**Background**
An inspection contractor surveys harbour walls, dams and offshore foundations. Its crews need a tethered open-frame inspection ROV with a gripper. It must see in murky water, hold still in a current and bring back small objects. A small subsea workshop will build 40 a year. It has no dedicated moulds, and one fitter assembles each vehicle with hand tools.

**Goals**
- Work at 300 m in sea water, sealed to IP68, and also in fresh water.
- Hold position in a current of 1.0 m/s from ahead or 0.7 m/s from the side.
- Carry 8 kg (80 N) in the gripper. The jaws open to 100 mm, squeeze with at least 100 N anywhere in that range, and roll without end.
- Aim camera, light and sonar together from 70° down to 25° up, and keep the aim when power fails.
- Accept extra instruments on the frame weighing up to 5 kg in water.
- Let propulsion wear parts be changed without opening a dry housing.
- Let a short circuit in any outside device be cleared without opening a dry housing.

**Constraints**
- At most 1,050 × 650 × 600 mm over everything, jaws included.
- At most 100 kg in air; four people carry it.
- Existing tether: 400 V DC, 3 kW, an earth core, and data on the power pair.
- Hoisted by the tether's grip at one point, with 1,800 N. The grip ends in an eye 10 mm thick and 26 mm wide with a 15 mm hole.
- Imaging sonar supplied: 125 × 122 × 70 mm, 1 kg, 35 W.
- Acoustic beacon supplied: 68 mm diameter, 204 mm tall, with a clear view upward.
- Outside leads use wet-mate connectors with 1/2-20 UNF studs.

---

## What the sea and the hoist ask

- Depth: 300 m × 1,025 kg/m³ × 9.81 = 3.0 MPa on every dry housing.
- Current ahead: ½ × 1,025 × 1.0² × 1.2 × (0.58 × 0.50 m) = 178 N.
- Current abeam: ½ × 1,025 × 0.7² × 1.2 × (0.79 × 0.50 m) = 119 N, counting the open sides as solid.
- Jaws: 80 N down, far ahead of the centre.
- Hoist: 1,800 N, about twice the vehicle's weight.

## Layout choices

| Question | Chosen | Alternative | Why it loses |
|---|---|---|---|
| Thrusters | Four level ones, angled 35° at the bow and 25° at the stern, and two vertical | Two ahead, one sideways, one vertical | One thruster gives 88 N continuously; the side current asks 119 N |
| Propeller drive | Magnets through a closed cup | Shaft with a lip seal | Changing the seal opens the motor can |
| Hoist point | Rod through the float to a plate under the deck | Beam across the float between the side plates | At the balance point it crosses both vertical jets |
| Head drive | Worm gear | The same gear motor, direct | It gives 0.6 N m; the head asks 1.1, and would drop without power |

Two 15 mm side plates, a deck and two crossbars form the frame. The 176 mm float sits on the deck with most of the weight below, so the vehicle rights itself. The float's 49 litres at 250 kg/m³ lift 49 × (1.025 − 0.25) = 38 kg. A notch 168 mm wide in the bow gives the head room to tilt.

## Thrust without a shaft seal

A frameless 70 × 18 mm motor turns the inner magnets. A titanium cup with a 1 mm wall closes the can. As a long tube it collapses at 2E/(1 − ν²) × (t/D)³ = 233,000 × (1/36)³ = 5.0 MPa, against 3.0. Titanium also stands bare in sea water.

The propeller runs on a water-lubricated acetal bush over a ceramic sleeve. One M5 screw frees tip cap, propeller, sleeve and washer, and the can stays shut. The motor's ball bearings run inside it, so each vehicle is delivered with a leak-tested spare can, closed by its cup, to which duct and propeller move over. That costs a seventh motor, not in the model yet, and the worn bearings are still renewed in the workshop with the can open.

An estimated 88 N rated and 130 N peak per thruster gives:

- Ahead: 2 × 88 × (cos 35° + cos 25°) = 304 N.
- Sideways: 2 × 88 × (sin 35° + sin 25°) = 175 N, less a few newtons to balance yaw.
- Vertical: 176 N.

## Every axis, asked and given

| Axis | Asks | Gets |
|---|---|---|
| Propeller | 1.85 N m at peak thrust | Motor peak 1.85 N m; coupling slips at 2.8 |
| Head tilt | 2.8 kg × 9.81 × 0.04 m = 1.1 N m | 0.6 × 24 × 0.4 = 5.8 N m |
| Wrist roll | About 0.5 N m of seal drag, plus the load's offset | 3 N m, so 80 N may hang 31 mm off axis |
| Grip | About 990 N on the rod for 100 N at 100 mm opening | 2π × 1.5 N m × 0.19 / 1.25 mm = 1,430 N, taken as 1,400 |

The worm's lead angle is 4.5°, so friction holds the head. The tilt range is 80° down to 30° up.

In the gripper a bronze nut drives a rod with an M8 thread, which locks itself. Pushing the rod opens the jaws through side links. With the jaws 34 mm apart, each tip squeezes with 700 N × 18.5 / 82 = 158 N. The links lose leverage as they open: about 140 N remains at 100 mm. A collar on the rod stops the jaws at 119 mm, short of the links' dead centre.

The sea pushes the 25 mm wrist spindle inward with 489 mm² × 3.0 MPa = 1.5 kN, so a thrust ball bearing stands behind it. The payload puts 80 × 301 / 187 = 129 N on its front bearing, a 6805.

## Dry rooms at 3 MPa

The electronics tube is 160 mm outside with a 144 mm bore. Its inner hoop stress is 2 × 3.0 × 80² / (80² − 72²) = 32 MPa. The flat lamp window is 5 mm sapphire on a 46 mm opening: 1.22 × 3.0 × (23/5)² = 77 MPa, too much for ordinary glass with a margin.

Each tube with radial cap screws has its O-ring pass those holes untouched: either the mouth is wider there, or the seal comes in from the other end. Each separate aluminium housing made in the workshop carries a zinc anode.

## Hanging 1,800 N from plastic plates

The 16 mm rod carries 1,800 / 157 mm² = 11.5 MPa in its thread. The tether grip's eye reaches 13 mm forward of its hole's centre, but the slot's 5.5 mm corners stop its square edges at 11.7 mm; they must shrink to 3 mm. Below the deck a yoke and two struts lead load to the side plates' lower rails. If they took it all, each strut would pull 900 × 192 / 138 = 1,250 N, or 3 MPa beside its 8.5 mm holes. How deck and struts share the load needs a proof lift.

## Trim for two waters

Ten stainless plates, each 5.7 N in water, hang under the centre of buoyancy. Four come off for fresh water. All ten come off for instruments, which frees 57 N. In fresh water 5 kg of instruments lack 49 − 34 = 15 N, so a removable 2.5-litre block of the float's foam must go on with them: 2.5 × (1.00 − 0.25) × 9.81 = 18 N. Before release for instruments in fresh water, its place has to be worked out and the vehicle's level tested afloat. The model still lacks this block.

## Materials and processes at 40 a year

| Pieces | Material | Process | What it asks of the shape |
|---|---|---|---|
| Side plates, deck, crossbars | PP | Routing | Flat outlines, rounded inner corners |
| Float | Closed-cell PVC foam | Routing, paint | Pockets open up or down; bonded inserts |
| Pedestal, yoke, brackets | HDPE | Routing, milling | Plate profiles, deep threads |
| Saddles, struts, forks | Acetal | Milling | Screws engage two diameters |
| Ducts, bushes | Acetal | Turning | Round sections |
| Duct spiders, propellers | PETG | Printed solid | No voids to flood or crush |
| Housings, caps | 6061-T6, anodised | Turning; tilt housing milled | Seals on round bores |
| Palm, crosshead, jaws | 6061-T6, anodised | Milling, reaming | Flat profiles |
| Barrier cups | Titanium grade 2 | Turning | Thin wall, thick foot |
| Lift parts, spindle, rod, weights | Stainless 316 | Turning, milling, laser cutting | Simple sections |
| Worm, motor shafts | Steel C45 | Turning; worm hardened | Ground seats |
| Drive nut, rod guide | Phosphor bronze | Turning | Round sections |

Motors, magnets, bearings, seals, windows, connectors, converters, modem and instruments are bought.

## Power, leads and faults

Two 1,500 W converters make 48 V. Six thrusters at their limit take 6 × 48 × 7.1 A = 2,045 W, and the 24 V supply at most 300 W.

Each thruster and each outside 24 V device supply has an electronic breaker or a current-limited bridge. The lamps' breakers need the tether switched off and on. Melting fuses guard only circuits inside the pod.

Leads are clipped or strapped so that no free length reaches a propeller. The head's three leads hang in loops just long enough for the tilt.

## Order of assembly and service

Thrusters, lamps, camera, tilt unit and gripper are built and leak-tested alone. Saddles and yoke go on the deck, then struts, weights, pod and thrusters. The bow crossbar brings gripper and low lamps. Float, head and side plates follow, then the leads, whose pod ends are plugged in before the thrusters go on.

The pod comes out aft, after the stern thrusters. I accept that because only old seals, a damaged socket, a blown internal fuse or a board fault calls for it.

## Check against the brief

| Target | Verdict |
|---|---|
| 300 m, IP68 | To be tested under pressure; tube, flat windows and cup hold by calculation; the pod's pierced 16 mm caps still have to be worked out |
| Current 1.0 and 0.7 m/s | To be tested; estimated 304 N for 178, and about 170 N for 119, before the tether's drag, which has to be added |
| 8 kg in the jaws | To be tested; 176 N of lift, but the bow dips an estimated 20°; level jaws 100 mm apart hold it only with friction above 80 / (2 × 140) = 0.29, else the tips need ribs |
| Jaws 100 mm, 100 N | Opening met, 119 mm; about 140 N calculated at 100 mm, to be tested with pin friction |
| Endless roll | Met, by a slip ring |
| Aim 70° down to 25° up | Met, 80° and 30° |
| Aim held without power | To be tested on a worn, wet-greased worm |
| 5 kg of instruments | Weight met in sea water, 57 N for 49 N; missed in fresh water, where the six plates left free 34 N; the pod has no spare socket, so they bring their own power |
| Fresh water | 23 N come off for about 21 N of lost lift; level to be tested |
| Propulsion wear parts | Met for all that runs wet; missed for the motor's ball bearings, which need the can opened; the buyer hasn't yet said whether the spare can will do |
| Outside short circuits | To be tested; lamps need a power cycle |
| Size | Met, about 911 × 587 × 550 mm of 1,050 × 650 × 600, with the open jaws rolled upright |
| Mass, four carriers | Met on an estimate of 85 kg against 100, 21 kg each at four hand recesses |
| Tether, 3 kW | Met, about 2.35 kW, with 0.65 kW left for losses; earth core and data are wired |
| Hoist, 1,800 N | Metal rod met, 11.5 MPa against about 200 at yield; eye missed until its slot is recut; deck and yoke to be proof-lifted |
| Sonar, beacon, connectors | Sonar and beacon met, the beacon standing 28 mm above the float; studs missed where the altimeter's lead is moulded in at its own end and the tether's socket is moulded on its cable, so both need stud sockets or the buyer's leave |
| Murky water | To be tested; the sonar turns with the camera, and the low lamps stand 470 mm apart |
| No moulds, one fitter | No process above needs a mould; fitting with hand tools to be tried on the first vehicle |

Weak spots still open: no thruster controls pitch, so heavy lifts need the trim weights moved aft first, and the bow then still dips an estimated 11°. The buyer must be asked about that. Wrist and grip have no encoders, so the pilot watches the jaws.

design.py (build123d, millimetres) builds the pieces and their assembly, and ends with product, the parts list, where each made piece names the folder of its shop programs. Its other words: bodies: what moves as one, the first standing still; joins: how the copies of a body hold; joints: a tree, each at 0 in the pose drawn; loops: pins that close a linkage; couples: gears, screws, belts and cables; cables: drawn only; order: each copy with the way it comes from, and how far; show: about six seconds of the product at work; yearly: how many are made in a year; spec: the ratings, loads, sizes and flows of such a product; drives: what moves each axis; tools: tool points with their payload; balances: it walks, flies, swims or balances. Part 1 of 5:

FILE: design.py
"""Open-frame inspection ROV with six thrusters, a tilting camera and sonar head, and a two-function gripper. x to port, y aft, z up."""

from collections import defaultdict, namedtuple
from math import acos, atan, atan2, cos, degrees, hypot, pi, radians, sin, sqrt, tan

from build123d import *


X, Y, Z = Vector(1, 0, 0), Vector(0, 1, 0), Vector(0, 0, 1)
SIDES = (1, -1)  # port, starboard
BASE = (Align.CENTER, Align.CENTER, Align.MIN)

# ---------------------------------------------------------------- holes, threads and seal grooves
PITCH = {3: 0.5, 4: 0.7, 5: 0.8, 6: 1, 8: 1.25, 12: 1.75, 16: 2}  # ISO metric coarse
CLEARANCE = {3: 3.4, 4: 4.5, 5: 5.5, 6: 6.6, 8: 8.5, 12: 12.5, 16: 16.5}
SINK = 2.24  # ISO 10642 head, in diameters
PORT_D, PORT_PITCH = 12.7, 1.27  # 1/2-20 UNF, for wet-mate bulkhead sockets
PLUG_END, LONG_PLUG_END, ELBOW_Z, ELBOW_END, SOCKET_D, SOCKET_STUD, LONG_STUD = 38, 62, 23, 34, 15.5, 12, 25.4
# A socket for an elbow passes a plain hole. A pocket holds its hexagon with the key toward the lead's way, and a nut inside draws it onto its face seal.
PORT_HOLE, PORT_POCKET, PORT_SUNK, PORT_NUT_FLATS, PORT_NUT_T = 13, (23, 19.2, 5.5), 2, 16, 5
GROOVE = {2: (1.5, 2.7), 2.5: (2, 3.3), 3.53: (3, 4.6), "rotary": (2.5, 2.2)}  # O-ring cord, or PTFE rotary seal (section of ISO 7425-2): depth and width of its groove
Drilling = namedtuple("Drilling", "kind at way d deep pitch sink blind", defaults=(0, 0, False))


def drilled(at, way, d, deep, blind=False):
    return Drilling("drill", Vector(at), Vector(way), d, deep, blind=blind)


def reamed(at, way, d, deep, blind=False):
    return Drilling("ream", Vector(at), Vector(way), d, deep, blind=blind)


def flat_bored(at, way, d, deep):
    return Drilling("flat", Vector(at), Vector(way), d, deep, blind=True)


def clearance(at, way, m, deep, sunk=False):
    return Drilling("drill", Vector(at), Vector(way), CLEARANCE[m], deep, sink=SINK * m * sunk)


def tapped(at, way, m, deep, blind=True, pitch=0):
    return Drilling("tap", Vector(at), Vector(way), m, deep, pitch or PITCH[m], blind=blind)


def port(at, way, deep):
    return tapped(at, way, PORT_D, deep, False, PORT_PITCH)


def keyed_port(at, way, deep):
    return drilled(Vector(at) + way * PORT_SUNK, way, PORT_HOLE, deep - PORT_SUNK)


def pilot_of(hole):
    """Diameter and full depth of the drill that goes ahead of a tap or reamer."""
    if hole.kind == "tap":
        return round(hole.d - hole.pitch + 0.01, 1), hole.deep + 2 * hole.pitch
    return (hole.d - 0.2, hole.deep + 0.8) if hole.kind == "ream" else (hole.d, hole.deep)


def polar(r, angle, z=0):
    return Vector(r * cos(radians(angle)), r * sin(radians(angle)), z)


def cap_screws(outer, bore, z, m=3, angles=(60, 180, 300), deep=6):
    """Radial countersunk screws that keep a cap in its tube: the tube's holes, and the cap's."""
    return ([clearance(polar(outer / 2, a, z), -polar(1, a), m, (outer - bore) / 2 + 0.5, True) for a in angles],
            [tapped(polar(bore / 2, a, z), -polar(1, a), m, deep) for a in angles])


def seal_groove(d, z, cord, inside=False):
    """Corners of an O-ring groove that starts at z: down a spigot, or up a bore."""
    deep, wide = GROOVE[cord]
    root, end = (round(2 * d) / 2 + 2 * deep, z + wide) if inside else (round(d) - 2 * deep, z - wide)
    return [(d, z), (root, z), (root, end), (d, end)]


# Plate outlines are corners (x, y) or (x, y, radius). Turned sections are corners (diameter, z) or (diameter, z, chamfer).
SLIP, PRESS, END_PLAY = 0.05, 0.02, 0.1  # off a spigot's diameter; off the bore of a bearing seat; along a shaft between two bearings
# A tube's mouth is wider than the cap's free O-ring, which so passes the screw holes untouched and is squeezed by a 20 degree ramp beyond them.
MOUTH, MOUTH_L, RAMP, MOUTH_SCREW = 1.6, 8, 2.2, 5
# A blind hole on the sea's side of a seal leaves 2.7 or more of metal between the drill's point and the dry room.
# Each aluminium housing sits on plastic, so each has its own zinc anode, bonded through a bare tapped hole.
ANODE, POD_ANODE = (16, 6, 4), (40, 12, 5)  # diameter, height and screw
# P-clips: the screw stands at the origin, and the cable runs along y at x = -reach. The head's clip holds three leads.
Clip = namedtuple("Clip", "d wall wide reach m")
LEAD_D, THIN_LEAD_D, WHIP_D, SUPPLY_D, COUPLER_D, COUPLER_L, CLIP_TAB, CLIP_TAP, STRAP_WIDE, STRAP_T = 9, 7, 10, 4.5, 18, 36, 2, 11.5, 4.8, 1.2
SUPPLY_CLIP, LEAD_CLIP, WHIP_CLIP, HEAD_CLIP = Clip(SUPPLY_D, 1, 8, 7.5, 3), Clip(THIN_LEAD_D, 2.3, 12, 12, 5), Clip(COUPLER_D, 2.3, 15, 17.5, 6), Clip(15, 2.3, 15, 16, 6)


def mouth(bore, z, way, deep=MOUTH_L):
    """Corners of a tube's mouth, from its end at z inward."""
    return [(bore + MOUTH, z, 0.5), (bore + MOUTH, z + way * deep), (bore, z + way * (deep + RAMP))]


def cap_step(bore, z, way, deep=MOUTH_L, slip=SLIP):
    """Corners of the step on a cap's spigot that fills the mouth, outward to the flange at z."""
    step, wide = z + way * (deep - 0.3), bore + MOUTH - 2 * slip
    return [(bore - slip, step), (wide, step, 0.3), (wide, z)]


def anode_tap(at, way, m=ANODE[2]):
    return tapped(at, way, m, m + 4.3)


# ---------------------------------------------------------------- frame
LENGTH, WIDTH, HEIGHT, PLATE, PLATE_EDGE = 792, 580, 500, 15, 4
INSIDE = WIDTH / 2 - PLATE
DECK_Z, DECK_END = 309, 395
DECK_TOP = DECK_Z + PLATE
BAR_Z, BAR_WIDE, BAR_Y = 2, 78, (-248, 248)
BAR_TOP = BAR_Z + PLATE
BAR_SCREW_Y = (-16, 16)
SIDE_OUTLINE = [(-LENGTH / 2, 38, 36), (-305, 0, 60), (LENGTH / 2, 0, 40), (LENGTH / 2, HEIGHT, 40), (-LENGTH / 2, HEIGHT, 40)]
SILL, LINTEL = 383, 473
SIDE_WINDOWS = [
    [(-354, 70, 22), (-288, 49, 60), (354, 49, 30), (354, 305, 30), (-354, 305, 30)],
    [(-108, SILL, 12), (108, SILL, 12), (152, LINTEL, 24), (-152, LINTEL, 24)],
    *[[(s * 146, SILL, 16), (s * 342, SILL, 12), (s * 374, LINTEL, 20), (s * 188, LINTEL, 24)][::s] for s in SIDES]]
FLOAT_SCREWS = [(y, 486) for y in (-347, -132, 132, 347)] + [(y, 366) for y in (-347, -160, -83, 83, 160, 250, 335)]
SLEEVE_D, SLEEVE_HOLE = 8, 8.2  # steel sleeves take the preload of the screws that go into the float's inserts
DECK_SCREW_Y = [s * y for s in SIDES for y in (72, 156, 240, 323)]
CORNER_SCREWS = [(-380, z) for z in (273, 213)]
STRUT_Y, STRUT_T, STRUT_WIDE, FORK_WIDE, FORK_BASE = 4, 24, 26, 44, 60
FORK_SCREW_Z = (9.5, 40)
FORK_SCREWS = [(s * FORK_WIDE / 2, z) for s in SIDES for z in FORK_SCREW_Z]
SIDE_SCREWS = {
    "float": FLOAT_SCREWS, "corner": CORNER_SCREWS, "fork": [(STRUT_Y + y, z) for y, z in FORK_SCREWS],
    "bar": [(y + dy, BAR_Z + PLATE / 2) for y in BAR_Y for dy in BAR_SCREW_Y], "deck": [(y, DECK_Z + PLATE / 2) for y in DECK_SCREW_Y]}


def side_holes(side, *rows):
    def hole(row, at):
        return drilled(at, Z * -side, SLEEVE_HOLE, PLATE) if row == "float" else clearance(at, Z * -side, 4 if row == "deck" else 6, PLATE, row == "deck")

    return [hole(row, (y, z, side * PLATE / 2)) for row in rows or SIDE_SCREWS for y, z in SIDE_SCREWS[row]]


NOTCH_HALF, NOTCH_END, NOTCH_R, BOW_R = 84, -135, 60, 56
PLAN = [(-INSIDE, -DECK_END), (-NOTCH_HALF, -DECK_END, BOW_R), (-NOTCH_HALF, NOTCH_END, NOTCH_R), (NOTCH_HALF, NOTCH_END, NOTCH_R),
        (NOTCH_HALF, -DECK_END, BOW_R), (INSIDE, -DECK_END), (INSIDE, DECK_END), (-INSIDE, DECK_END)]
WELL_X, WELL_Y, WELL_D, WELL_EDGE = 146, -15, 230, 8
FLOAT_H, FLOAT_EDGE = HEIGHT - DECK_TOP, 35
GRIP_Y, GRIP_LONG, GRIP_IN, GRIP_DEEP, GRIP_R, GRIP_FLOOR_R, GRIP_EDGE = 253, 144, 42, 60, 16, 10, 6  # hand recesses behind the end windows
TETHER_Y, TETHER_SLOT, TETHER_EDGE = 140, (100, 48), 8
PLUG_HOLE_D, PLUG_HOLE_EDGE, WHIP_HOLE_AT = 38, 4, (-16, 200)  # holes in the deck that pass an elbow plug
WHIP_POCKET_AT, WHIP_POCKET_D = (-10, 188), 56  # under the float, from that hole into the tether slot
LIFT_Y, BEACON_Y, BEACON_D, BEACON_PROUD = 34, 308, 68, 28
INSERT_D, INSERT_L = 12, 20
BUMPER_X, BUMPER_Z, BUMPER_L, BUMPER_H, BUMPER_OUT, BUMPER_WALL = 203, 392, 143, 49, 37, 4
BUMPER_SCREW_X, BUMPER_SEAT = (-41, 41), 18
BUMPER_HOLES = [h for z in BUMPER_SCREW_X for h in (drilled((BUMPER_OUT, 0, z), -X, 11, BUMPER_WALL + 2), drilled((0, 0, z), X, SLEEVE_HOLE, BUMPER_WALL))]
CORE_HOLES = [h for z in BUMPER_SCREW_X for h in (flat_bored((BUMPER_OUT - BUMPER_WALL, 0, z), -X, 11, BUMPER_OUT - BUMPER_WALL - BUMPER_SEAT),
                                                  drilled((BUMPER_SEAT, 0, z), -X, SLEEVE_HOLE, BUMPER_SEAT - BUMPER_WALL))]
INSERT_HOLES = ([drilled((s * INSIDE, y, z - DECK_TOP), X * -s, INSERT_D + 0.2, INSERT_L, True) for s in SIDES for y, z in FLOAT_SCREWS]
                + [drilled((s * BUMPER_X + x, -DECK_END, BUMPER_Z - DECK_TOP), Y, INSERT_D + 0.2, INSERT_L, True) for s in SIDES for x in BUMPER_SCREW_X])

CHEEK_T, CORNER_T, CORNER_DROP = 8, 25, 146
CORNER_OUTLINE = [(0, 0), (-87, 0), (-87, -24, 3), (-60, -24, 9), (-60, -60, 6), (-49, -73, 9), (-49, -CORNER_DROP, 3), (0, -CORNER_DROP)]
CHEEK_OUTLINE = [(0, 0), (0, -CORNER_DROP), (78, -CORNER_DROP, 6), (78, -76, 9), (106, -59, 6), (106, -26, 9), (189, -26, 6), (189, 0)]
CHEEK_HOLES = [clearance((y + DECK_END, z - DECK_Z, CHEEK_T / 2), -Z, 6, CHEEK_T) for y, z in CORNER_SCREWS]
CORNER_Y, CORNER_TOP_SCREW = CORNER_SCREWS[0][0], 45
CORNER_HOLES = [tapped((0, z - DECK_Z, 0), -X, 6, 19) for _, z in CORNER_SCREWS] + [tapped((-CORNER_TOP_SCREW, 0, 0), -Y, 6, 17)]

TIE_X, TIE_Z, STRUT_FOOT, STRUT_HEAD = 241, 17, (242, 52), (108, 190)
STRUT_L = hypot(STRUT_FOOT[0] - STRUT_HEAD[0], STRUT_FOOT[1] - STRUT_HEAD[1])
STRUT_HOLES = [clearance((x, 0, STRUT_T / 2), -Z, 8, STRUT_T) for x in (0, STRUT_L)]
STRUT_TIE_AT, STRUT_TIE_WIDE = 140, 2 * LEAD_D + 0.4  # a strap through two holes holds the leads that cross the strut
STRUT_TIE_HOLES = [drilled((STRUT_TIE_AT + s * (STRUT_TIE_WIDE / 2 + 1.8), STRUT_WIDE / 2, 0), -Y, 6, STRUT_WIDE) for s in SIDES]
FORK_OUTLINE = [(INSIDE, BAR_Z), (INSIDE, 48), (257, 48, 9), (243, 70, 10), (227, 57, 10), (227, BAR_Z, 10)]
FORK_SLOT, FORK_FLOOR, FORK_SHOULDER = STRUT_T + 0.2, 259, 252
FORK_BOLTS = [clearance((x, z, FORK_WIDE / 2), -Z, 8, FORK_WIDE) for x, z in ((TIE_X, TIE_Z), STRUT_FOOT)]
BARREL_D, BARREL_L, BARREL_X = 10, FORK_BASE - FORK_WIDE, INSIDE - 8  # barrel nuts take the two upper screws
FORK_BARRELS = [flat_bored((BARREL_X, FORK_SCREW_Z[1], s * FORK_BASE / 2), Z * -s, BARREL_D + 0.2, BARREL_L) for s in SIDES]
BARREL_THREAD = tapped((BARREL_D / 2, 0, BARREL_L / 2), -X, 6, BARREL_D, False)
FORK_HOLES = FORK_BOLTS + FORK_BARRELS + [tapped((INSIDE, z, y), -X, 6, 17) if z == FORK_SCREW_Z[0] else drilled((INSIDE, z, y), -X, CLEARANCE[6], 16, True) for y, z in FORK_SCREWS]
ROD_END_L, TIE_D, TIE_ENGAGED, TIE_THREAD = 43, 12, 20, 40
TIE_L = 2 * (TIE_X - ROD_END_L + TIE_ENGAGED)
ROD_END = [(0, 13), (STRUT_T, 13, 2), (STRUT_T, -ROD_END_L, 1), (0, -ROD_END_L)]
ROD_END_HOLES = [tapped((0, 0, -ROD_END_L), Z, TIE_D, TIE_ENGAGED + 4), clearance((STRUT_T / 2, 0, 0), -X, 8, STRUT_T)]

# The eye of the tether's grip hangs on a sleeve inside the head's slot, on the rod's axis: 1800 N at 2 g are 12 MPa in the rod's thread and in the 3 mm weld round its top.
# The sleeve passes the port cheek. The headed stud and its lock nut clamp it to the starboard cheek with 10 N m, and a split pin keeps the nut on.
LIFT_D, LIFT_M, LIFT_H, LIFT_STUD, LIFT_STUD_L = 16, 12, FLOAT_H + 5, 20, 70
LIFT_SLOT, LIFT_SLOT_FRONT, LIFT_FLOOR, LIFT_SPIGOT, LIFT_THREAD = 12, -14, 4, 10, 20  # the slot opens upward and aft
SPREADER, SPREADER_SCREW_Y = (36, 76, 15), (-28, 28)
LIFT_FOOT = -PLATE - SPREADER[2] - 2
LIFT_ROD = [(0, LIFT_H + LIFT_FLOOR), (LIFT_SPIGOT - 0.2, LIFT_H + LIFT_FLOOR, 1), (LIFT_SPIGOT - 0.2, LIFT_H), (LIFT_D, LIFT_H, 0.5), (LIFT_D, LIFT_FOOT, 1.4), (0, LIFT_FOOT)]
LIFT_HEAD_D, LIFT_HEAD_FLATS, LIFT_EAVES, LIFT_RIDGE, LIFT_EAR_R = 36, 28, 28, 41, 10
LIFT_GABLE = [(-LIFT_HEAD_D / 2 - 1, 0), (LIFT_HEAD_D / 2 + 1, 0), (LIFT_HEAD_D / 2 + 1, LIFT_EAVES), (0, LIFT_RIDGE, LIFT_EAR_R), (-LIFT_HEAD_D / 2 - 1, LIFT_EAVES)]
LIFT_SLEEVE_D, LIFT_NUT_X, SPLIT_PIN_X, SPLIT_PIN_D = 14, 33, 51, 3.2
STUD_HEAD_D, STUD_HEAD_H, STUD_KEY, STUD_SEAT_X = 18, 7, 8, -10  # DIN 7984
LIFT_SLOT_OUTLINE = [(s * LIFT_SLOT / 2, y, LIFT_SLOT / 2 - 0.5) for s, y in ((1, LIFT_HEAD_D), (-1, LIFT_HEAD_D), (-1, LIFT_SLOT_FRONT), (1, LIFT_SLOT_FRONT))]
LIFT_HEAD_HOLES = [drilled((0, 0, 0), Z, LIFT_SPIGOT, LIFT_FLOOR), drilled((0, -LIFT_HEAD_D / 2, 6.5), Y, 4, 6),
                   reamed((LIFT_HEAD_FLATS / 2, 0, LIFT_STUD), -X, LIFT_SLEEVE_D + 0.2, (LIFT_HEAD_FLATS - LIFT_SLOT) / 2),
                   flat_bored((-LIFT_HEAD_FLATS / 2, 0, LIFT_STUD), X, STUD_HEAD_D + 0.5, LIFT_HEAD_FLATS / 2 + STUD_SEAT_X),
                   drilled((STUD_SEAT_X, 0, LIFT_STUD), X, LIFT_M + 0.2, -STUD_SEAT_X - LIFT_SLOT / 2)]
SPREADER_SET_HOLE = tapped((SPREADER[0] / 2, 0, SPREADER[2] / 2), -X, 5, 11, False)
SPREADER_HOLES = [SPREADER_SET_HOLE] + [tapped((0, y, SPREADER[2]), -Z, 6 if y else LIFT_D, SPREADER[2], False) for y in (0, *SPREADER_SCREW_Y)]

# Stainless plates trim the vehicle level and about 10 N light in sea water. The stern weights stay on. The trim weights, 5.7 N each, lie under the centre of buoyancy,
# so it stays level when four come off for fresh water, or all ten for a load on the frame. A load in the jaws is borne by the lift thrusters: 80 N dip the bow 20 degrees.
# For such a lift the trim weights go to their seat on the stern weights, with bolts 120 long: the bow is then 10 degrees up without the load and 11 down with it.
# A flat bar in the stern crossbar's underside carries the weights to the side plates' screws, and sags 0.2.
KEEL_WIDE, KEEL_T, KEEL_PLAY = 55, 12, 0.4
WEIGHT_T, WEIGHT_R = 12, 6
STERN_WEIGHT_SIDE, STERN_WEIGHTS, STERN_WEIGHT_BOLTS, STERN_WEIGHT_X = [(90, -14), (90, 32), (34, 146)], 4, (-48, 48), -6  # on the stern crossbar
TRIM_WEIGHT_SIDE, TRIM_WEIGHTS, TRIM_BOLTS, TRIM_AT, TRIM_STERN_AT = [(47, -38), (47, 38)], 5, (-20, 20), (124, 69), (48, 77)  # behind each leg of the pod yoke, and their second seat on the stern weights
STERN_WEIGHT, TRIM_WEIGHT = ([(s * x, y, WEIGHT_R) for s in SIDES for x, y in side[::s]] for side in (STERN_WEIGHT_SIDE, TRIM_WEIGHT_SIDE))
TRIM_WEIGHT_HOLES = [drilled((0, y, WEIGHT_T), -Z, 9, WEIGHT_T) for y in TRIM_BOLTS]
STERN_WEIGHT_HOLES = ([drilled((x, 0, WEIGHT_T), -Z, 9, WEIGHT_T) for x in STERN_WEIGHT_BOLTS]
                      + [h._replace(at=h.at + (s * TRIM_STERN_AT[0], TRIM_STERN_AT[1], 0)) for s in SIDES for h in TRIM_WEIGHT_HOLES])

# ---------------------------------------------------------------- saddles and band clamps
# The held cylinder lies along z, the saddle's base at x = reach, and each band runs round the saddle at x = foot.
Saddle = namedtuple("Saddle", "d reach foot wide long bands holes")
BAND_WIDE, BAND_T, BAND_TAIL, BAND_SLOT, HORN_LAND = 12.7, 0.6, 22, 14, 1.5


def low_saddle(d, reach, wide, long, bands, screws):
    return Saddle(d, reach, reach - 2, wide, long, bands, [tapped((reach, 0, z), -X, 5, reach - d / 2 + 0.5, False) for z in screws])


# ---------------------------------------------------------------- thruster: z = 0 at the can's nose, the cone toward +z, the saddle toward +x
THRUSTER_Z, LIFT_TIP_Z = 187, 478
LEVEL_THRUSTERS = {"bow": (100, -351, 35), "stern": (131, 354, 25)}  # the cone's tip, and the angle to the keel
TIP_Z, CONE_END, CONE_Z, HUB_Z = 124, 107, 48, 19
CAN_D, CAN_BORE, CAN_END, CAP_END, HUB_D = 78, 72, -120, -126, 66
STATOR_D, STATOR_BORE, STATOR_L, STATOR_Z, ROTOR_BORE = 70, 51, 18, -27, 40  # frameless motor 70 x 18
NOSE_BEARING_Z, TAIL_Z, TAIL_T = -19, -62, 12  # two 6001 bearings
CUP_D, CUP_BORE, CUP_SPIGOT, CUP_END, SPINDLE_D = 37, 35, 42, 63, 10
MAGNET_Z, MAGNET_L, MAGNET_BORE, MAGNET_D = 24, 30, 40, 51
# The bush runs on a ceramic sleeve and washer, which the tip cap clamps on the cup's spindle; all three are spares. When the bush has worn 0.3 a side,
# the propeller's lip rubs the cup's thick foot, and the magnet ring is still 0.3 off the thin wall.
JOURNAL_D, JOURNAL_L, THRUST_FACE_D, THRUST_FACE_T, CUP_FOOT, LIP_GAP = 14, 46, 26, 2, 22.5, 1.3
DUCT_D, DUCT_THROAT, DUCT_Z, DUCT_L, DUCT_HUB_T, DUCT_STRUT_T = 224, 183, 6, 60, 8, 6
DUCT_HUB_D, DUCT_SKIRT, DUCT_SEAT, DUCT_SLEEVE_D = 76, 8, 4, 6  # hub and struts reach back over the can's nose; steel sleeves take the screws' preload
# With 60% of the ideal duct's efficiency, and less the thrust faces' drag: 88 N at the motor's rated 1.25 N m and 1120 rpm; 130 N at its current limit, 1.85 N m and 1360 rpm.
PROP_D, PROP_PITCH, BLADES, BLADE_EDGE = 180, 125, 3, 1
BLADE_SECTIONS = [(22, 28, 7), (45, 50, 6.5), (70, 88, 5), (92, 122, 3.6)]  # radius, chord and thickness of a biconvex foil, which pulls alike ahead and astern
THIRDS, CUP_SCREW_R, NOSE_SCREW_R, HUB_SCREW_R = (60, 180, 300), 27, 28, 29
CUP_SPOTS, DUCT_SPOTS = [polar(CUP_SCREW_R, a - 60) for a in THIRDS], [polar(NOSE_SCREW_R, a) for a in THIRDS]
CAN = [(HUB_D, 0, 0.5), (HUB_D, -2), (CAN_D, -16), (CAN_D, CAN_END, 0.5), *mouth(CAN_BORE, CAN_END, 1), (CAN_BORE, TAIL_Z), (STATOR_D + SLIP, TAIL_Z, 0.3),
       (STATOR_D + SLIP, STATOR_Z), (68, STATOR_Z), (68, NOSE_BEARING_Z), (28 - PRESS, NOSE_BEARING_Z, 0.5), (28 - PRESS, NOSE_BEARING_Z + 8), (24, NOSE_BEARING_Z + 8),
       (24, -8.5), (CUP_SPIGOT, -8.5), (CUP_SPIGOT, 0, 0.8)]
CAN_SCREWS, CAN_CAP_TAPS = cap_screws(CAN_D, CAN_BORE + MOUTH, CAN_END + MOUTH_SCREW, deep=7)
CAN_HOLES = CAN_SCREWS + [tapped(at, -Z, 4, 11.5) for at in CUP_SPOTS + DUCT_SPOTS]
CAN_SEAL_Z, CAN_CAP_FLOOR = -103, -110
CAN_CAP = [(CAN_BORE - SLIP, TAIL_Z - TAIL_T, 0.8), *seal_groove(CAN_BORE - SLIP, CAN_SEAL_Z, 2.5), *cap_step(CAN_BORE, CAN_END, 1), (CAN_D, CAN_END, 0.5),
           (CAN_D, CAP_END, 1.5), (0, CAP_END), (0, CAN_CAP_FLOOR), (63, CAN_CAP_FLOOR), (63, TAIL_Z - TAIL_T, 0.5)]
CAN_PORT = port((0, 0, CAP_END), Z, CAN_CAP_FLOOR - CAP_END)  # its elbow is aimed by turning the thruster in its clamps
CAN_ANODE = anode_tap((0, -24, CAP_END), Z)
CAN_CAP_HOLES = [CAN_PORT, CAN_ANODE] + CAN_CAP_TAPS
DRIVER_D, BOARD_T, DRIVER_POSTS, MOTOR_LEAD_X = 60, 1.6, [(0, 24), (0, -24)], -27
PHASE_PADS = [(MOTOR_LEAD_X + 2, y) for y in (-7, 0, 7)]
BEARING_PLATE = [(CAN_BORE - SLIP, TAIL_Z, 0.4), (CAN_BORE - SLIP, TAIL_Z - TAIL_T, 0.5), (24, TAIL_Z - TAIL_T, 0.5), (24, TAIL_Z - 8 - 3 * END_PLAY), (28, TAIL_Z - 8 - 3 * END_PLAY), (28, TAIL_Z, 0.5)]
BEARING_PLATE_HOLES = ([tapped((x, y, TAIL_Z - TAIL_T), Z, 3, 7) for x, y in DRIVER_POSTS]
                       + [drilled((s * MOTOR_LEAD_X, 0, TAIL_Z - TAIL_T), Z, 10, TAIL_T) for s in SIDES])
MOTOR_SHAFT = [(0, 44), (9.98, 44, 0.5), (9.98, 12), (11.8, 12, 0.3), (11.8, NOSE_BEARING_Z + 9), (12, NOSE_BEARING_Z + 8.5), (12, NOSE_BEARING_Z), (16, NOSE_BEARING_Z),
               (16, STATOR_Z + 5), (43, STATOR_Z + 5, 0.5), (43, STATOR_Z + 2), (ROTOR_BORE - 0.03, STATOR_Z + 2), (ROTOR_BORE - 0.03, STATOR_Z - 20, 0.8),
               (16, STATOR_Z - 20), (16, TAIL_Z), (12, TAIL_Z), (12, TAIL_Z - 9, 0.5), (0, TAIL_Z - 9)]
SHAFT_FLAT_X, SHAFT_FLAT_Z, SHAFT_FLAT_L = 4, 18, 8
MAGNET_SET_HOLE = tapped((11, 0, SHAFT_FLAT_Z), -X, 4, 6.6, False)
CUP_SEAL_Z, BUSH_PRESS, BUSH_PLAY, BUSH_END_PLAY = -2.5, 0.11, 0.2, 0.8  # the bush closes in when pressed; wet and warm, it and the thrust ring grow 0.3 in length
FLUSH_WIDE, FLUSH_DEEP = 2.5, 0.7  # water grooves along the bush's bore and across both thrust faces
SPINDLE_TIP = TIP_Z - 11.5
BARRIER_CUP = [(0, SPINDLE_TIP), (SPINDLE_D - SLIP, SPINDLE_TIP, 0.5), (SPINDLE_D - SLIP, CUP_END), (CUP_D, CUP_END, 1), (CUP_D, CUP_FOOT), (CUP_SPIGOT, CUP_FOOT, 0.8),
               (CUP_SPIGOT, DUCT_Z), (HUB_D, DUCT_Z, 0.5), (HUB_D, 0, 0.5), (CUP_SPIGOT - SLIP, 0), *seal_groove(CUP_SPIGOT - SLIP, CUP_SEAL_Z, 2),
               (CUP_SPIGOT - SLIP, -8, 0.5), (CUP_BORE, -8, 0.5), (CUP_BORE, CUP_END - 5), (0, CUP_END - 5)]
CUP_SCREWS = [clearance(at + Z * DUCT_Z, -Z, 4, DUCT_Z, True) for at in CUP_SPOTS]  # the cup's own, metal on metal
BARRIER_CUP_HOLES = [tapped((0, 0, SPINDLE_TIP), -Z, 5, 12)] + CUP_SCREWS + [clearance(at, Z, 4, DUCT_Z) for at in DUCT_SPOTS]
DUCT_SCREWS = [drilled(at + Z * (DUCT_Z + DUCT_SEAT), -Z, DUCT_SLEEVE_D + 0.3, DUCT_SEAT) for at in DUCT_SPOTS]
FLARE_R, RING_SCREW_R = 40, 107.5
DUCT = [(208, DUCT_Z), (DUCT_D, DUCT_Z, 1), (DUCT_D, DUCT_Z + DUCT_L, 1), (219, DUCT_Z + DUCT_L), (DUCT_THROAT, DUCT_Z + 34), (DUCT_THROAT, DUCT_Z + 22)]
DUCT_HOLES = [tapped(polar(RING_SCREW_R, a, DUCT_Z), Z, 4, 13.2) for a in THIRDS]
RING_SCREWS = [clearance(h.at - Z * DUCT_SKIRT, Z, 4, DUCT_SKIRT, True) for h in DUCT_HOLES]
SPIDER_ARM = [(0, DUCT_Z - DUCT_SKIRT), (RING_SCREW_R, DUCT_Z - DUCT_SKIRT), (RING_SCREW_R, DUCT_Z), (100, DUCT_Z), (DUCT_HUB_D / 2 + 2, DUCT_Z + DUCT_HUB_T), (0, DUCT_Z + DUCT_HUB_T)]
SPIDER_HOLES = RING_SCREWS + DUCT_SCREWS + [flat_bored(at + Z * (DUCT_Z + DUCT_HUB_T), -Z, 10, DUCT_HUB_T - DUCT_SEAT) for at in DUCT_SPOTS]
PROP_BORE = [(0, CONE_Z), (MAGNET_D + 1.3, CONE_Z), (MAGNET_D + 0.3, CONE_Z - 0.5), (MAGNET_D + 0.3, MAGNET_Z), *[(CUP_SPIGOT + 2 * LIP_GAP, z) for z in (MAGNET_Z, HUB_Z)], (0, HUB_Z)]
PROP_HOLES = [clearance(polar(HUB_SCREW_R, a, HUB_Z), Z, 3, CONE_Z - HUB_Z) for a in THIRDS]
CONE_TIP_D, CONE_R, BUSH_D, BUSH_FLANGE_Z = 35, 125, 18, CUP_END + THRUST_FACE_T + 2.1
BUSH_BORE = JOURNAL_D + BUSH_PLAY
CONE_INSIDE = [(MAGNET_D + 0.1, CONE_Z, 0.5), (MAGNET_D + 0.1, MAGNET_Z + MAGNET_L), (MAGNET_BORE + 1, MAGNET_Z + MAGNET_L), (MAGNET_BORE + 1, BUSH_FLANGE_Z), (BUSH_D, BUSH_FLANGE_Z, 0.5), (BUSH_D, CONE_END)]
CONE_HOLES = [tapped(polar(HUB_SCREW_R, a, CONE_Z), Z, 3, 11.3) for a in THIRDS]
HUB_BUSH = [(BUSH_D + BUSH_PRESS, CONE_END, 0.5), (BUSH_D + BUSH_PRESS, BUSH_FLANGE_Z), (THRUST_FACE_D, BUSH_FLANGE_Z), (THRUST_FACE_D, BUSH_FLANGE_Z - 2),
            (BUSH_BORE, BUSH_FLANGE_Z - 2, 0.5), (BUSH_BORE, CONE_END)]
RING_Z = CONE_END + BUSH_END_PLAY
THRUST_RING = [(CONE_TIP_D, TIP_Z - 13, 0.5), (CONE_TIP_D, RING_Z), (BUSH_BORE, RING_Z), (BUSH_BORE, TIP_Z - 13)]
TIP_CAP = [(15, TIP_Z), (33, TIP_Z - 10), (33, TIP_Z - 13, 0.3), (SPINDLE_D, TIP_Z - 13, 0.3), (SPINDLE_D, TIP_Z - 11), (5.5, TIP_Z - 11), (5.5, TIP_Z - 5.5), (10, TIP_Z - 5.5), (10, TIP_Z)]
THRUSTER_SADDLE_Z, THRUSTER_BANDS = -76, (-24, 24)
THRUSTER_SADDLE = Saddle(CAN_D, DECK_Z - THRUSTER_Z, 48, 30, 76, THRUSTER_BANDS, [tapped((DECK_Z - THRUSTER_Z, 0, z), -X, 6, 17) for z in (-26, 26)])
LIFT_SADDLE = Saddle(CAN_D, 164, 48, 30, 76, THRUSTER_BANDS, [tapped((x, 0, 38), -Z, 6, 17) for x in (128, 153)])
SADDLE_CLIP_HOLE = tapped((100, LIFT_SADDLE.wide / 2, -20), -Y, LEAD_CLIP.m, CLIP_TAP)

# ---------------------------------------------------------------- lamp and camera: z = 0 at the front rim, the saddle toward +x
FINE = 1.5  # pitch of the bezel, hood, motor tube and palm threads
GLASS_PLAY = 0.1  # a glass rides on its O-ring until the sea presses it onto the metal
LAMP_D, LAMP_M, LAMP_TAIL_D, LAMP_BORE, LAMP_END, LAMP_CAP_END = 60, 58, 66, 54, -118, -122
LAMP_GLASS_D, LAMP_GLASS_T, LAMP_GLASS_Z, LED_Z, LAMP_WALL_Z, LAMP_SEAL_Z = 56, 5, -8, -32, -40, -103
PAD_D, PAD_T = 25, 0.4  # recess for the thermal pad under the LEDs
LED_BOARD_D, LED_SCREWS, LED_LEAD = 44, [(17, 0), (-17, 0)], (0, 17)
# The reflector hangs by its rim on a ledge, under an O-ring that the glass squeezes; its foot stays clear of the board.
LEDGE_D, LEDGE_Z, RIM_Z, REFLECTOR_FOOT = LED_BOARD_D + 0.4, LAMP_GLASS_Z - 3.2, LAMP_GLASS_Z - 1.2, LED_Z + BOARD_T + 1
LAMP_BEZEL = [(68, 0, 1.5), (68, -21, 0.5), (LAMP_M, -21), (LAMP_M, -10), (LAMP_M + 1, -10), (LAMP_M + 1, -7), (LAMP_M - FINE, -7),
              (LAMP_M - FINE, LAMP_GLASS_Z + LAMP_GLASS_T), (52, LAMP_GLASS_Z + LAMP_GLASS_T), (52, 0, 1.5)]
LAMP_BODY = [(50, LAMP_GLASS_Z - GLASS_PLAY), (50, LAMP_GLASS_Z - 1.5), (LAMP_M, LAMP_GLASS_Z - 1.5, 1), (LAMP_M, -19), (55.5, -19), (55.5, -22), (LAMP_D, -22), (LAMP_D, -94),
             (LAMP_TAIL_D, -94, 1.5), (LAMP_TAIL_D, LAMP_END, 0.3), *mouth(LAMP_BORE, LAMP_END, 1), (LAMP_BORE, LAMP_WALL_Z), (0, LAMP_WALL_Z),
             (0, LED_Z - PAD_T), (PAD_D, LED_Z - PAD_T), (PAD_D, LED_Z), (LEDGE_D, LED_Z), (LEDGE_D, LEDGE_Z), (46, LEDGE_Z), (46, LAMP_GLASS_Z - GLASS_PLAY, 0.3)]
LAMP_SCREWS, LAMP_CAP_TAPS = cap_screws(LAMP_TAIL_D, LAMP_BORE + MOUTH, LAMP_END + MOUTH_SCREW, angles=(45, 135, 225, 315), deep=5.8)
LAMP_BODY_HOLES = LAMP_SCREWS + [tapped((x, y, LED_Z), -Z, 3, LED_Z - LAMP_WALL_Z, False) for x, y in LED_SCREWS] + [drilled((*LED_LEAD, LED_Z), -Z, 8, LED_Z - LAMP_WALL_Z)]
LAMP_CAP = [(0, -100), (LAMP_BORE - SLIP, -100, 0.8), *seal_groove(LAMP_BORE - SLIP, LAMP_SEAL_Z, 2.5), *cap_step(LAMP_BORE, LAMP_END, 1), (LAMP_TAIL_D, LAMP_END, 0.3),
            (LAMP_TAIL_D, LAMP_CAP_END, 1.5), (0, LAMP_CAP_END)]
LAMP_PORTS = [port(polar(12.5, a, LAMP_CAP_END), Z, 22) for a in (190, 10)]  # the head lamp's elbow is aimed by turning the lamp in its clamps
LAMP_ANODE = anode_tap(polar(21, 280, LAMP_CAP_END), Z)
LAMP_CAP_HOLES = LAMP_PORTS + LAMP_CAP_TAPS + [LAMP_ANODE]
REFLECTOR = [(45.9, RIM_Z), (45.9, LEDGE_Z), (43, LEDGE_Z), (25, LED_Z + 5), (25, REFLECTOR_FOOT), (21, REFLECTOR_FOOT), (21, LED_Z + 5), (42, RIM_Z)]
LAMP_SADDLE_Z, LAMP_SADDLE = -59, low_saddle(LAMP_D, 41, 34, 64, (-21, 21), (-8, 8))
LOW_LAMP_X, LOW_LAMP_Y = 235, -315

CAMERA_D, CAMERA_M, CAMERA_BORE, CAMERA_END, CAMERA_CAP_Z, CAMERA_CAP_END = 72, 68, 62, -134, -116, -138
CAMERA_GLASS_D, CAMERA_GLASS_T, CAMERA_GLASS_Z, CAMERA_SEAL_Z = 66, 6, -17, -119
CAMERA_HOOD = [(78, 0, 1), (78, -29, 1.5), (CAMERA_M, -29), (CAMERA_M, -18), (CAMERA_M + 1, -18), (CAMERA_M + 1, -15), (CAMERA_M - FINE, -15),
               (CAMERA_M - FINE, CAMERA_GLASS_Z + CAMERA_GLASS_T), (54, CAMERA_GLASS_Z + CAMERA_GLASS_T), (54, -9.5), (67, 0)]
CAMERA_BODY = [(60, CAMERA_GLASS_Z - GLASS_PLAY), (60, CAMERA_GLASS_Z - 1.5), (CAMERA_M, CAMERA_GLASS_Z - 1.5, 1), (CAMERA_M, -26.5), (65.5, -26.5), (65.5, -29.5), (CAMERA_D, -29.5),
               (CAMERA_D, CAMERA_END, 0.3), *mouth(CAMERA_BORE, CAMERA_END, 1), (CAMERA_BORE, -34), (54, -34), (54, CAMERA_GLASS_Z - GLASS_PLAY, 0.3)]
CAMERA_SCREWS, CAMERA_CAP_TAPS = cap_screws(CAMERA_D, CAMERA_BORE + MOUTH, CAMERA_END + MOUTH_SCREW, deep=7)
CAMERA_CAP = [(0, CAMERA_CAP_Z), (CAMERA_BORE - SLIP, CAMERA_CAP_Z, 0.8), *seal_groove(CAMERA_BORE - SLIP, CAMERA_SEAL_Z, 2.5), *cap_step(CAMERA_BORE, CAMERA_END, 1),
              (CAMERA_D, CAMERA_END, 0.3), (CAMERA_D, CAMERA_CAP_END, 1.5), (0, CAMERA_CAP_END)]
CAMERA_POSTS, CAMERA_POST_L = [(x, y) for x in (-17, 17) for y in (-17, 17)], 40  # 40 mm board camera
CAMERA_PORT, CAMERA_KEY = keyed_port((0, 0, CAMERA_CAP_END), Z, CAMERA_CAP_Z - CAMERA_CAP_END), X
CAMERA_ANODE = anode_tap((22, 0, CAMERA_CAP_END), Z)
CAMERA_CAP_HOLES = [CAMERA_PORT, CAMERA_ANODE] + CAMERA_CAP_TAPS + [tapped((x, y, CAMERA_CAP_Z), -Z, 3, 6.5) for x, y in CAMERA_POSTS]
CAMERA_SADDLE_Z, CAMERA_SADDLE = -76, low_saddle(CAMERA_D, 51, 44, 92, (-35, 35), (-18, 18))

# ---------------------------------------------------------------- head: origin on the tilt axis, axes as the vehicle's
# The axis runs through the sonar, 40 from the head's centre of gravity, so the head turns within the notch. At 70 degrees down the camera looks at the jaws.
TILT_Y, TILT_Z, TILT_RANGE = -310, 380, (-80, 30)
HEAD_FRONT, HEAD_HALF, CAMERA_X, HEAD_LAMP_X = -48, 80, 39, -43
PLATFORM_Z, PLATFORM_T, PLATFORM_HALF, PLATFORM_FRONT = 10, 12, 73, -38
ARM_HALF, ARM_T, ARM_SQUARE, ARM_SCREW_Y = 20, 10, 9, (-13, 13)
PLATFORM_SIDE = [(PLATFORM_HALF, PLATFORM_FRONT, 3), (PLATFORM_HALF, -ARM_HALF - 8, 6), (HEAD_HALF, -ARM_HALF - 1, 3),
                 (HEAD_HALF, ARM_HALF + 1, 3), (PLATFORM_HALF, ARM_HALF + 8, 6), (PLATFORM_HALF, 77, 8)]
PLATFORM_OUTLINE = PLATFORM_SIDE + [(-x, *rest) for x, *rest in PLATFORM_SIDE[::-1]]
RELIEF_HALF, RELIEF_LONG, RELIEF_DEEP = 63, 14, 4  # over the sonar's brow
PLATFORM_RELIEF = [(x * RELIEF_HALF, PLATFORM_FRONT + y * RELIEF_LONG, 6) for x, y in ((1, 1), (-1, 1), (-1, -1), (1, -1))]
SONAR_W, SONAR_L, SONAR_H, SONAR_RX_H, SONAR_FRONT = 125, 122, 70, 38, -51
SONAR_SCREWS = [(x, y) for x in (-14, 8) for y in (-10, 55)]
SONAR_PORT = port((-51, SONAR_FRONT + SONAR_L, PLATFORM_Z - 22), -Y, 13)
SONAR_TAPS = [SONAR_PORT] + [tapped((x, y, PLATFORM_Z), -Z, 5, 10, False) for x, y in SONAR_SCREWS]
ARM_OUTLINE = [(-ARM_HALF, PLATFORM_Z), (-ARM_HALF, -4, 3), (-8, -12, 6), (8, -12, 6), (ARM_HALF, -4, 3), (ARM_HALF, PLATFORM_Z)]
ARM_HOLES = [tapped((y, PLATFORM_Z, 0), -Y, 4, 13.3) for y in ARM_SCREW_Y]
PIVOT_HOLE = drilled((0, 0, ARM_T / 2), -Z, SLEEVE_HOLE, ARM_T)  # the starboard arm turns on a sleeve in the notch's wall
PIVOT_INSERT = drilled((-NOTCH_HALF, TILT_Y, TILT_Z - DECK_TOP), -X, INSERT_D + 0.2, INSERT_L, True)
CLIP_INSERT = drilled((HEAD_CLIP.reach, NOTCH_END, 80), Y, INSERT_D + 0.2, INSERT_L, True)  # for the head's leads
INSERT_HOLES += [PIVOT_INSERT, CLIP_INSERT]

# ---------------------------------------------------------------- tilt unit: on the deck, in a pocket of the float; x along the shaft toward the head, y down, z forward
# The head's weight asks 1.1 N m at most in air, 73 N on the teeth. At the motor's limit the worm's 580 N are 0.42 of its bearings' static rating.
ARM_X, MODULE, WHEEL_TEETH, WORM_PD, WHEEL_T, BACKLASH, HOB_PD = 32, 1.25, 24, 16, 10, 0.25, 26
TILT_X = HEAD_HALF + ARM_X
TILT_POCKET, POCKET_DEEP = [(70, -345, 11), (146, -345, 11), (146, -135, 20), (70, -135, 11)], 86
WORM_Y, WORM_LEAD, LEAD_ANGLE = (MODULE * WHEEL_TEETH + WORM_PD) / 2, pi * MODULE, degrees(atan(MODULE / WORM_PD))
WORM_OD, WORM_ROOT, WORM_HALF, WORM_JOURNAL, WORM_SEAT, WORM_END = WORM_PD + 2 * MODULE, WORM_PD - 2.5 * MODULE, 8, 7.99, 12.01, -28.5
WORM_TIP_BEARING_Z, WORM_BEARING_Z, WORM_SOCKET_L, WORM_SOCKET_PLAY, MOTOR_TURN = 14, -21, 12, 0.1, 45  # a 608 and a 6901; the D-shaped socket for the motor's shaft
WORM = [(0, 21), (WORM_JOURNAL, 21, 0.5), (WORM_JOURNAL, WORM_TIP_BEARING_Z - END_PLAY), (11, WORM_TIP_BEARING_Z - END_PLAY), (11, WORM_HALF), (WORM_OD, WORM_HALF, 1.5),
        (WORM_OD, -WORM_HALF, 1.5), (12.8, -WORM_HALF), (12.8, -13.3), (15, -13.3), (15, -15), (WORM_SEAT, -15), (WORM_SEAT, -22), (11.8, -22.5), (11.8, WORM_END, 0.4), (0, WORM_END)]
WORM_PILOT = drilled((0, 0, WORM_END), Z, 5, WORM_SOCKET_L + 2, True)
TILT_LEAD_IN = 0.8
TILT_HALF, TILT_BORE, TILT_FOOT, TILT_MOTOR_Z, TUBE_M, TUBE_SEAL, TILT_BASE = 25, 36, -54, -33, 36, 37, TILT_Z - DECK_TOP
TILT_OUTLINE = [(-27, TILT_FOOT, 2), (TILT_BASE, TILT_FOOT, 2), (TILT_BASE, 28, 2), (-27, 28, 14)]
WORM_ROOM = 23  # ends in a drill's cone, which leads the 608 in
WORM_BORES = [(TUBE_SEAL, -45), (32, WORM_BEARING_Z), (24, -15), (WORM_ROOM, WORM_TIP_BEARING_Z - 0.5), (22 - PRESS / 2, WORM_TIP_BEARING_Z + 7), (18, 22.5)]  # diameter, and the z at which it ends
TILT_CAP_ANGLES, TILT_CAP_R, ADAPTER_KEY_R, SENSOR_WAY = (60, 180, 300), 22.5, 14, 2.4
TILT_FEET = [tapped((x, TILT_BASE, z), -Y, 6, 17) for x in (-14, 14) for z in (-15, 18)]
TUBE_THREAD = tapped((0, WORM_Y, -45), Z, TUBE_M, 12, True, FINE)
TILT_ANODE = anode_tap((TILT_HALF, 44, -40), -X)
TILT_HOUSING_HOLES = (TILT_FEET + [TILT_ANODE] + [tapped((s * TILT_HALF, p.X, p.Y), X * -s, 3, 7) for s in SIDES for p in (polar(TILT_CAP_R, a) for a in TILT_CAP_ANGLES)])

TILT_INNER_HOLES = [drilled(polar(ADAPTER_KEY_R, MOTOR_TURN, WORM_BEARING_Z) + Y * WORM_Y, Z, 2.1, 4, True),  # for the adapter's dowel
                    drilled(polar(-ADAPTER_KEY_R, MOTOR_TURN, WORM_BEARING_Z) + Y * WORM_Y, Z, SENSOR_WAY, 11)]  # for the angle sensor's lead
TILT_LAND, TILT_SHAFT_SEALS, TILT_CAP_SEAL_Z = 14, (22, 26.5), 22.7  # two PTFE rotary seals run on a ground land under the 6902 bearings' bore
TILT_COVER = [(0, ARM_X - 1), (54, ARM_X - 1, 0.5), (54, TILT_HALF), (TILT_BORE - SLIP, TILT_HALF), *seal_groove(TILT_BORE - SLIP, TILT_CAP_SEAL_Z, 2), (TILT_BORE - SLIP, 12, 0.8),
              (28, 12, 0.5), (28, 19 + END_PLAY), (24, 19 + END_PLAY), (24, 20), (0, 20)]
TILT_CAP = [*TILT_COVER[1:-1], (TILT_LAND + 0.2, 20), *[p for z in TILT_SHAFT_SEALS for p in seal_groove(TILT_LAND + 0.2, z, "rotary", True)], (TILT_LAND + 0.2, ARM_X - 1)]
TILT_CAP_HOLES = [clearance(polar(TILT_CAP_R, a, ARM_X - 1), -Z, 3, 6, True) for a in TILT_CAP_ANGLES]
TILT_SHAFT_END, WHEEL_BORE, WHEEL_PIN_Z = ARM_X + ARM_T - 0.3, 17, 8.3
TILT_SHAFT = [(0, TILT_SHAFT_END), (12, TILT_SHAFT_END, 0.5), (12, ARM_X), (TILT_LAND, ARM_X - 2.5), (TILT_LAND, 19.6), (15, 19), (15, 12), (WHEEL_BORE - 0.03, 12),
              (WHEEL_BORE - 0.03, -12), (15, -12), (15, -19.4, 0.5), (0, -19.4)]
TILT_SHAFT_HOLES = [tapped((0, 0, TILT_SHAFT_END), -Z, 5, 10), reamed((0, WHEEL_BORE / 2, WHEEL_PIN_Z), -Y, 3, WHEEL_BORE)]
WHEEL_HUB_END, WHEEL_OD = 11.7, 33.2
WHEEL_BLANK = [(24, WHEEL_HUB_END, 0.3), (24, WHEEL_T / 2), (WHEEL_OD, WHEEL_T / 2), (WHEEL_OD, -WHEEL_T / 2), (WHEEL_BORE, -WHEEL_T / 2, 0.3), (WHEEL_BORE, WHEEL_HUB_END, 0.3)]
WHEEL_HOLES = [reamed((0, 12, WHEEL_PIN_Z), -Y, 3, 24)]
ANGLE_SENSOR_HUB, ANGLE_SENSOR_T, ANGLE_SENSOR_Z, ANGLE_SENSOR_TAGS = 22, 4, -12, (10, -6)  # the corner of the notch that holds its solder tags
GearMotor = namedtuple("GearMotor", "d can gear long shaft flat cut out boss boss_h pcd deep")
TILT_MOTOR = GearMotor(28, 27.7, 33, 71, 6, 5.5, 12, 16, 16, 2, 22, 5)
ARM_MOTOR = GearMotor(36, 35.8, 39.5, 96.5, 8, 7, 15, 20, 22, 2.5, 28, 7)
TERMINAL_SPREAD, TERMINAL_L = 0.33, 6
TERMINAL_X, TERMINAL_Z = TERMINAL_SPREAD * ARM_MOTOR.can, -ARM_MOTOR.long - TERMINAL_L
QUARTERS = (45, 135, 225, 315)
MOTOR_ADAPTER = [(32 - SLIP, -21, 0.5), (32 - SLIP, TILT_MOTOR_Z), (TILT_MOTOR.boss + 0.1, TILT_MOTOR_Z, 0.3), (TILT_MOTOR.boss + 0.1, TILT_MOTOR_Z + 2.5),
                 (13, TILT_MOTOR_Z + 2.5), (13, -22), (20, -22), (20, -21)]
ADAPTER_SCREWS = [clearance(polar(TILT_MOTOR.pcd / 2, a, -25), -Z, 3, 8) for a in QUARTERS]
ADAPTER_HOLES = ([flat_bored(polar(TILT_MOTOR.pcd / 2, a, WORM_BEARING_Z), -Z, 6, 4) for a in QUARTERS] + ADAPTER_SCREWS
                 + [reamed((ADAPTER_KEY_R, 0, WORM_BEARING_Z), -Z, 2, 5, True), drilled((-ADAPTER_KEY_R, 0, WORM_BEARING_Z), -Z, SENSOR_WAY, WORM_BEARING_Z - TILT_MOTOR_Z)])
MOTOR_TUBE_D, MOTOR_TUBE_BORE, MOTOR_TUBE_END, TUBE_SEAL_Z = 40, 30, -136, -48
MOTOR_TUBE = [(TUBE_M, TILT_MOTOR_Z, 1), (TUBE_M, -42.5), (33.5, -42.5), (33.5, -45.5), (TUBE_SEAL - SLIP, -45.5, 0.4), *seal_groove(TUBE_SEAL - SLIP, TUBE_SEAL_Z, 2),
              (TUBE_SEAL - SLIP, TILT_FOOT - 0.5), (MOTOR_TUBE_D, TILT_FOOT - 0.5, 0.3), (MOTOR_TUBE_D, MOTOR_TUBE_END, 0.3),
              *mouth(MOTOR_TUBE_BORE, MOTOR_TUBE_END, 1), (MOTOR_TUBE_BORE, TILT_MOTOR_Z, 0.3)]
TUBE_SCREWS, TUBE_CAP_TAPS = cap_screws(MOTOR_TUBE_D, MOTOR_TUBE_BORE + MOUTH, MOTOR_TUBE_END + MOUTH_SCREW, deep=4.6)
TUBE_CAP_Z, TUBE_CAP_SEAL_Z, TUBE_CAP_END = -119, -121.5, -139  # the leads are plugged together at the tube's open end, and the cap is pushed straight in
TUBE_CAP = [(0, TUBE_CAP_Z), (MOTOR_TUBE_BORE - SLIP, TUBE_CAP_Z, 0.8), *seal_groove(MOTOR_TUBE_BORE - SLIP, TUBE_CAP_SEAL_Z, 2), *cap_step(MOTOR_TUBE_BORE, MOTOR_TUBE_END, 1),
            (MOTOR_TUBE_D, MOTOR_TUBE_END, 0.3), (MOTOR_TUBE_D, TUBE_CAP_END, 1), (0, TUBE_CAP_END)]
TILT_PORT = drilled((0, 0, TUBE_CAP_END), Z, PORT_HOLE, TUBE_CAP_Z - TUBE_CAP_END)  # no pocket: the tube's thread stops anywhere, so the socket is aimed before its nut is tightened

PEDESTAL_T, PEDESTAL_TOP, PEDESTAL_ARM = 50, 280, 288
PEDESTAL_OUTLINE = [(-287, BAR_TOP), (-209, BAR_TOP), (-209, 255, 11), (-165, PEDESTAL_ARM, 11), (-100, PEDESTAL_ARM, 3), (-100, DECK_Z), (-180, DECK_Z, 11),
                    (-220, PEDESTAL_TOP, 11), (-287, PEDESTAL_TOP, 25)]
PEDESTAL_FEET, PEDESTAL_TIES = [(0, -275), (0, -222)], [(-13, -116), (13, -116)]
PEDESTAL_HOLES = [tapped((y, BAR_TOP, x), Y, 6, 17) for x, y in PEDESTAL_FEET] + [tapped((y, DECK_Z, x), -Y, 6, DECK_Z - PEDESTAL_ARM, False) for x, y in PEDESTAL_TIES]

# ---------------------------------------------------------------- gripper: z = 0 at the front of its body, the jaws toward +z, opening along x
GRIPPER_AT, WRIST_ROLL, ROD_TRAVEL = (-60, -345, 64), 13, (-3.85, 9)
GRIPPER_D, GRIPPER_BORE, GRIPPER_FRONT, GRIPPER_END, NECK_D, NECK_L = 64, 54, -2.5, -310, 48, 46
NOSE_BORE = 56  # up to the tail's seal, whose O-ring so runs free down the tube
NOSE_SCREWS, NOSE_TAPS = cap_screws(GRIPPER_D, NOSE_BORE + MOUTH, GRIPPER_FRONT - MOUTH_SCREW, deep=5.6)
TAIL_SCREWS, TAIL_TAPS = cap_screws(GRIPPER_D, GRIPPER_BORE, GRIPPER_END + 7.5, 5, range(0, 360, 60), 10.3)  # they bear the sea's 6.9 kN on the cap
GRIPPER_TUBE = [(GRIPPER_D, GRIPPER_FRONT, 0.3), (GRIPPER_D, GRIPPER_END, 1), (GRIPPER_BORE, GRIPPER_END, 0.8), (GRIPPER_BORE, -289), (NOSE_BORE, -286), *mouth(NOSE_BORE, GRIPPER_FRONT, -1)[::-1]]
# One 6805 bearing in the nose and one on the drum's tail: the payload puts 130 N on the first.
# Two PTFE rotary seals run on a ground land just under its bore, and drag about 0.5 N m at 30 bar. The palm's thread passes them untouched, and a 20 degree cone leads the land in.
WRIST_D, WRIST_LAND, WRIST_M, WRIST_BEARING_Z, DRUM_BEARING_Z, WRIST_SEALS, NOSE_SEAL_Z = 25, 24.95, 24, 25, -162, (35.5, 40.5), -14
GRIPPER_NOSE = [(NECK_D, NECK_L, 1.5), (NECK_D, 0), (GRIPPER_D, 0, 1), (GRIPPER_D, GRIPPER_FRONT, 0.3), *cap_step(NOSE_BORE, GRIPPER_FRONT, -1)[::-1], *seal_groove(NOSE_BORE - SLIP, NOSE_SEAL_Z, 2.5),
                (NOSE_BORE - SLIP, -19, 0.5), (37.4, -19, 0.5), (37.4, WRIST_BEARING_Z - 1), (37 - PRESS, WRIST_BEARING_Z), (37 - PRESS, 32), (33, 32), (33, 33), (WRIST_D + 0.2, 33, 0.3),
                *[p for z in WRIST_SEALS for p in seal_groove(WRIST_D + 0.2, z, "rotary", True)], (WRIST_D + 0.2, NECK_L)]
# The drive nut's collar lies between two 51102 thrust ball bearings; the grip's 2000 N are a ninth of their static rating.
ROD_D, SCREW_D, SCREW_PITCH, NUT_COLLAR_Z, NUT_ROOM = 10, 8, 1.25, (4, 0), 28.3
NUT_BEARING_BORE, NUT_BEARING_D, NUT_BEARING_T, NUT_BALL, NUT_BALLS = 15, 28, 9, 4.762, 12
# Each U-cup has a groove of its own with metal behind its heel: the inner one the spindle's floor, the outer one the bronze guide, which is pressed onto a shoulder.
ROD_SEAL, INNER_ROD_SEAL, SEAL_ROOM, GUIDE_L, ROD_WAY = (18, 5), (16, 4), 0.5, 12, ROD_D + 0.3  # a cup's diameter and height
DRUM_D, DRUM_BORE, SPINDLE_END, GRIP_MOTOR_Z, PALM_FLOOR = 52, 46, -28, -34, 62
COLLAR_D, COLLAR_Z = 13, 22  # the rod's collar stops the opening jaws short of the links' dead centre
ROD_STOP_Z = COLLAR_Z + ROD_TRAVEL[1] + END_PLAY
ROD_SEAL_Z = PALM_FLOOR - ROD_SEAL[1] - SEAL_ROOM
GUIDE_Z = ROD_SEAL_Z - GUIDE_L
INNER_SEAL_Z = GUIDE_Z - INNER_ROD_SEAL[1] - SEAL_ROOM
ROD_GUIDE = [(ROD_SEAL[0] + 2 * PRESS, ROD_SEAL_Z), (ROD_SEAL[0] + 2 * PRESS, GUIDE_Z, 0.3), (ROD_D, GUIDE_Z, 0.3), (ROD_D, ROD_SEAL_Z)]
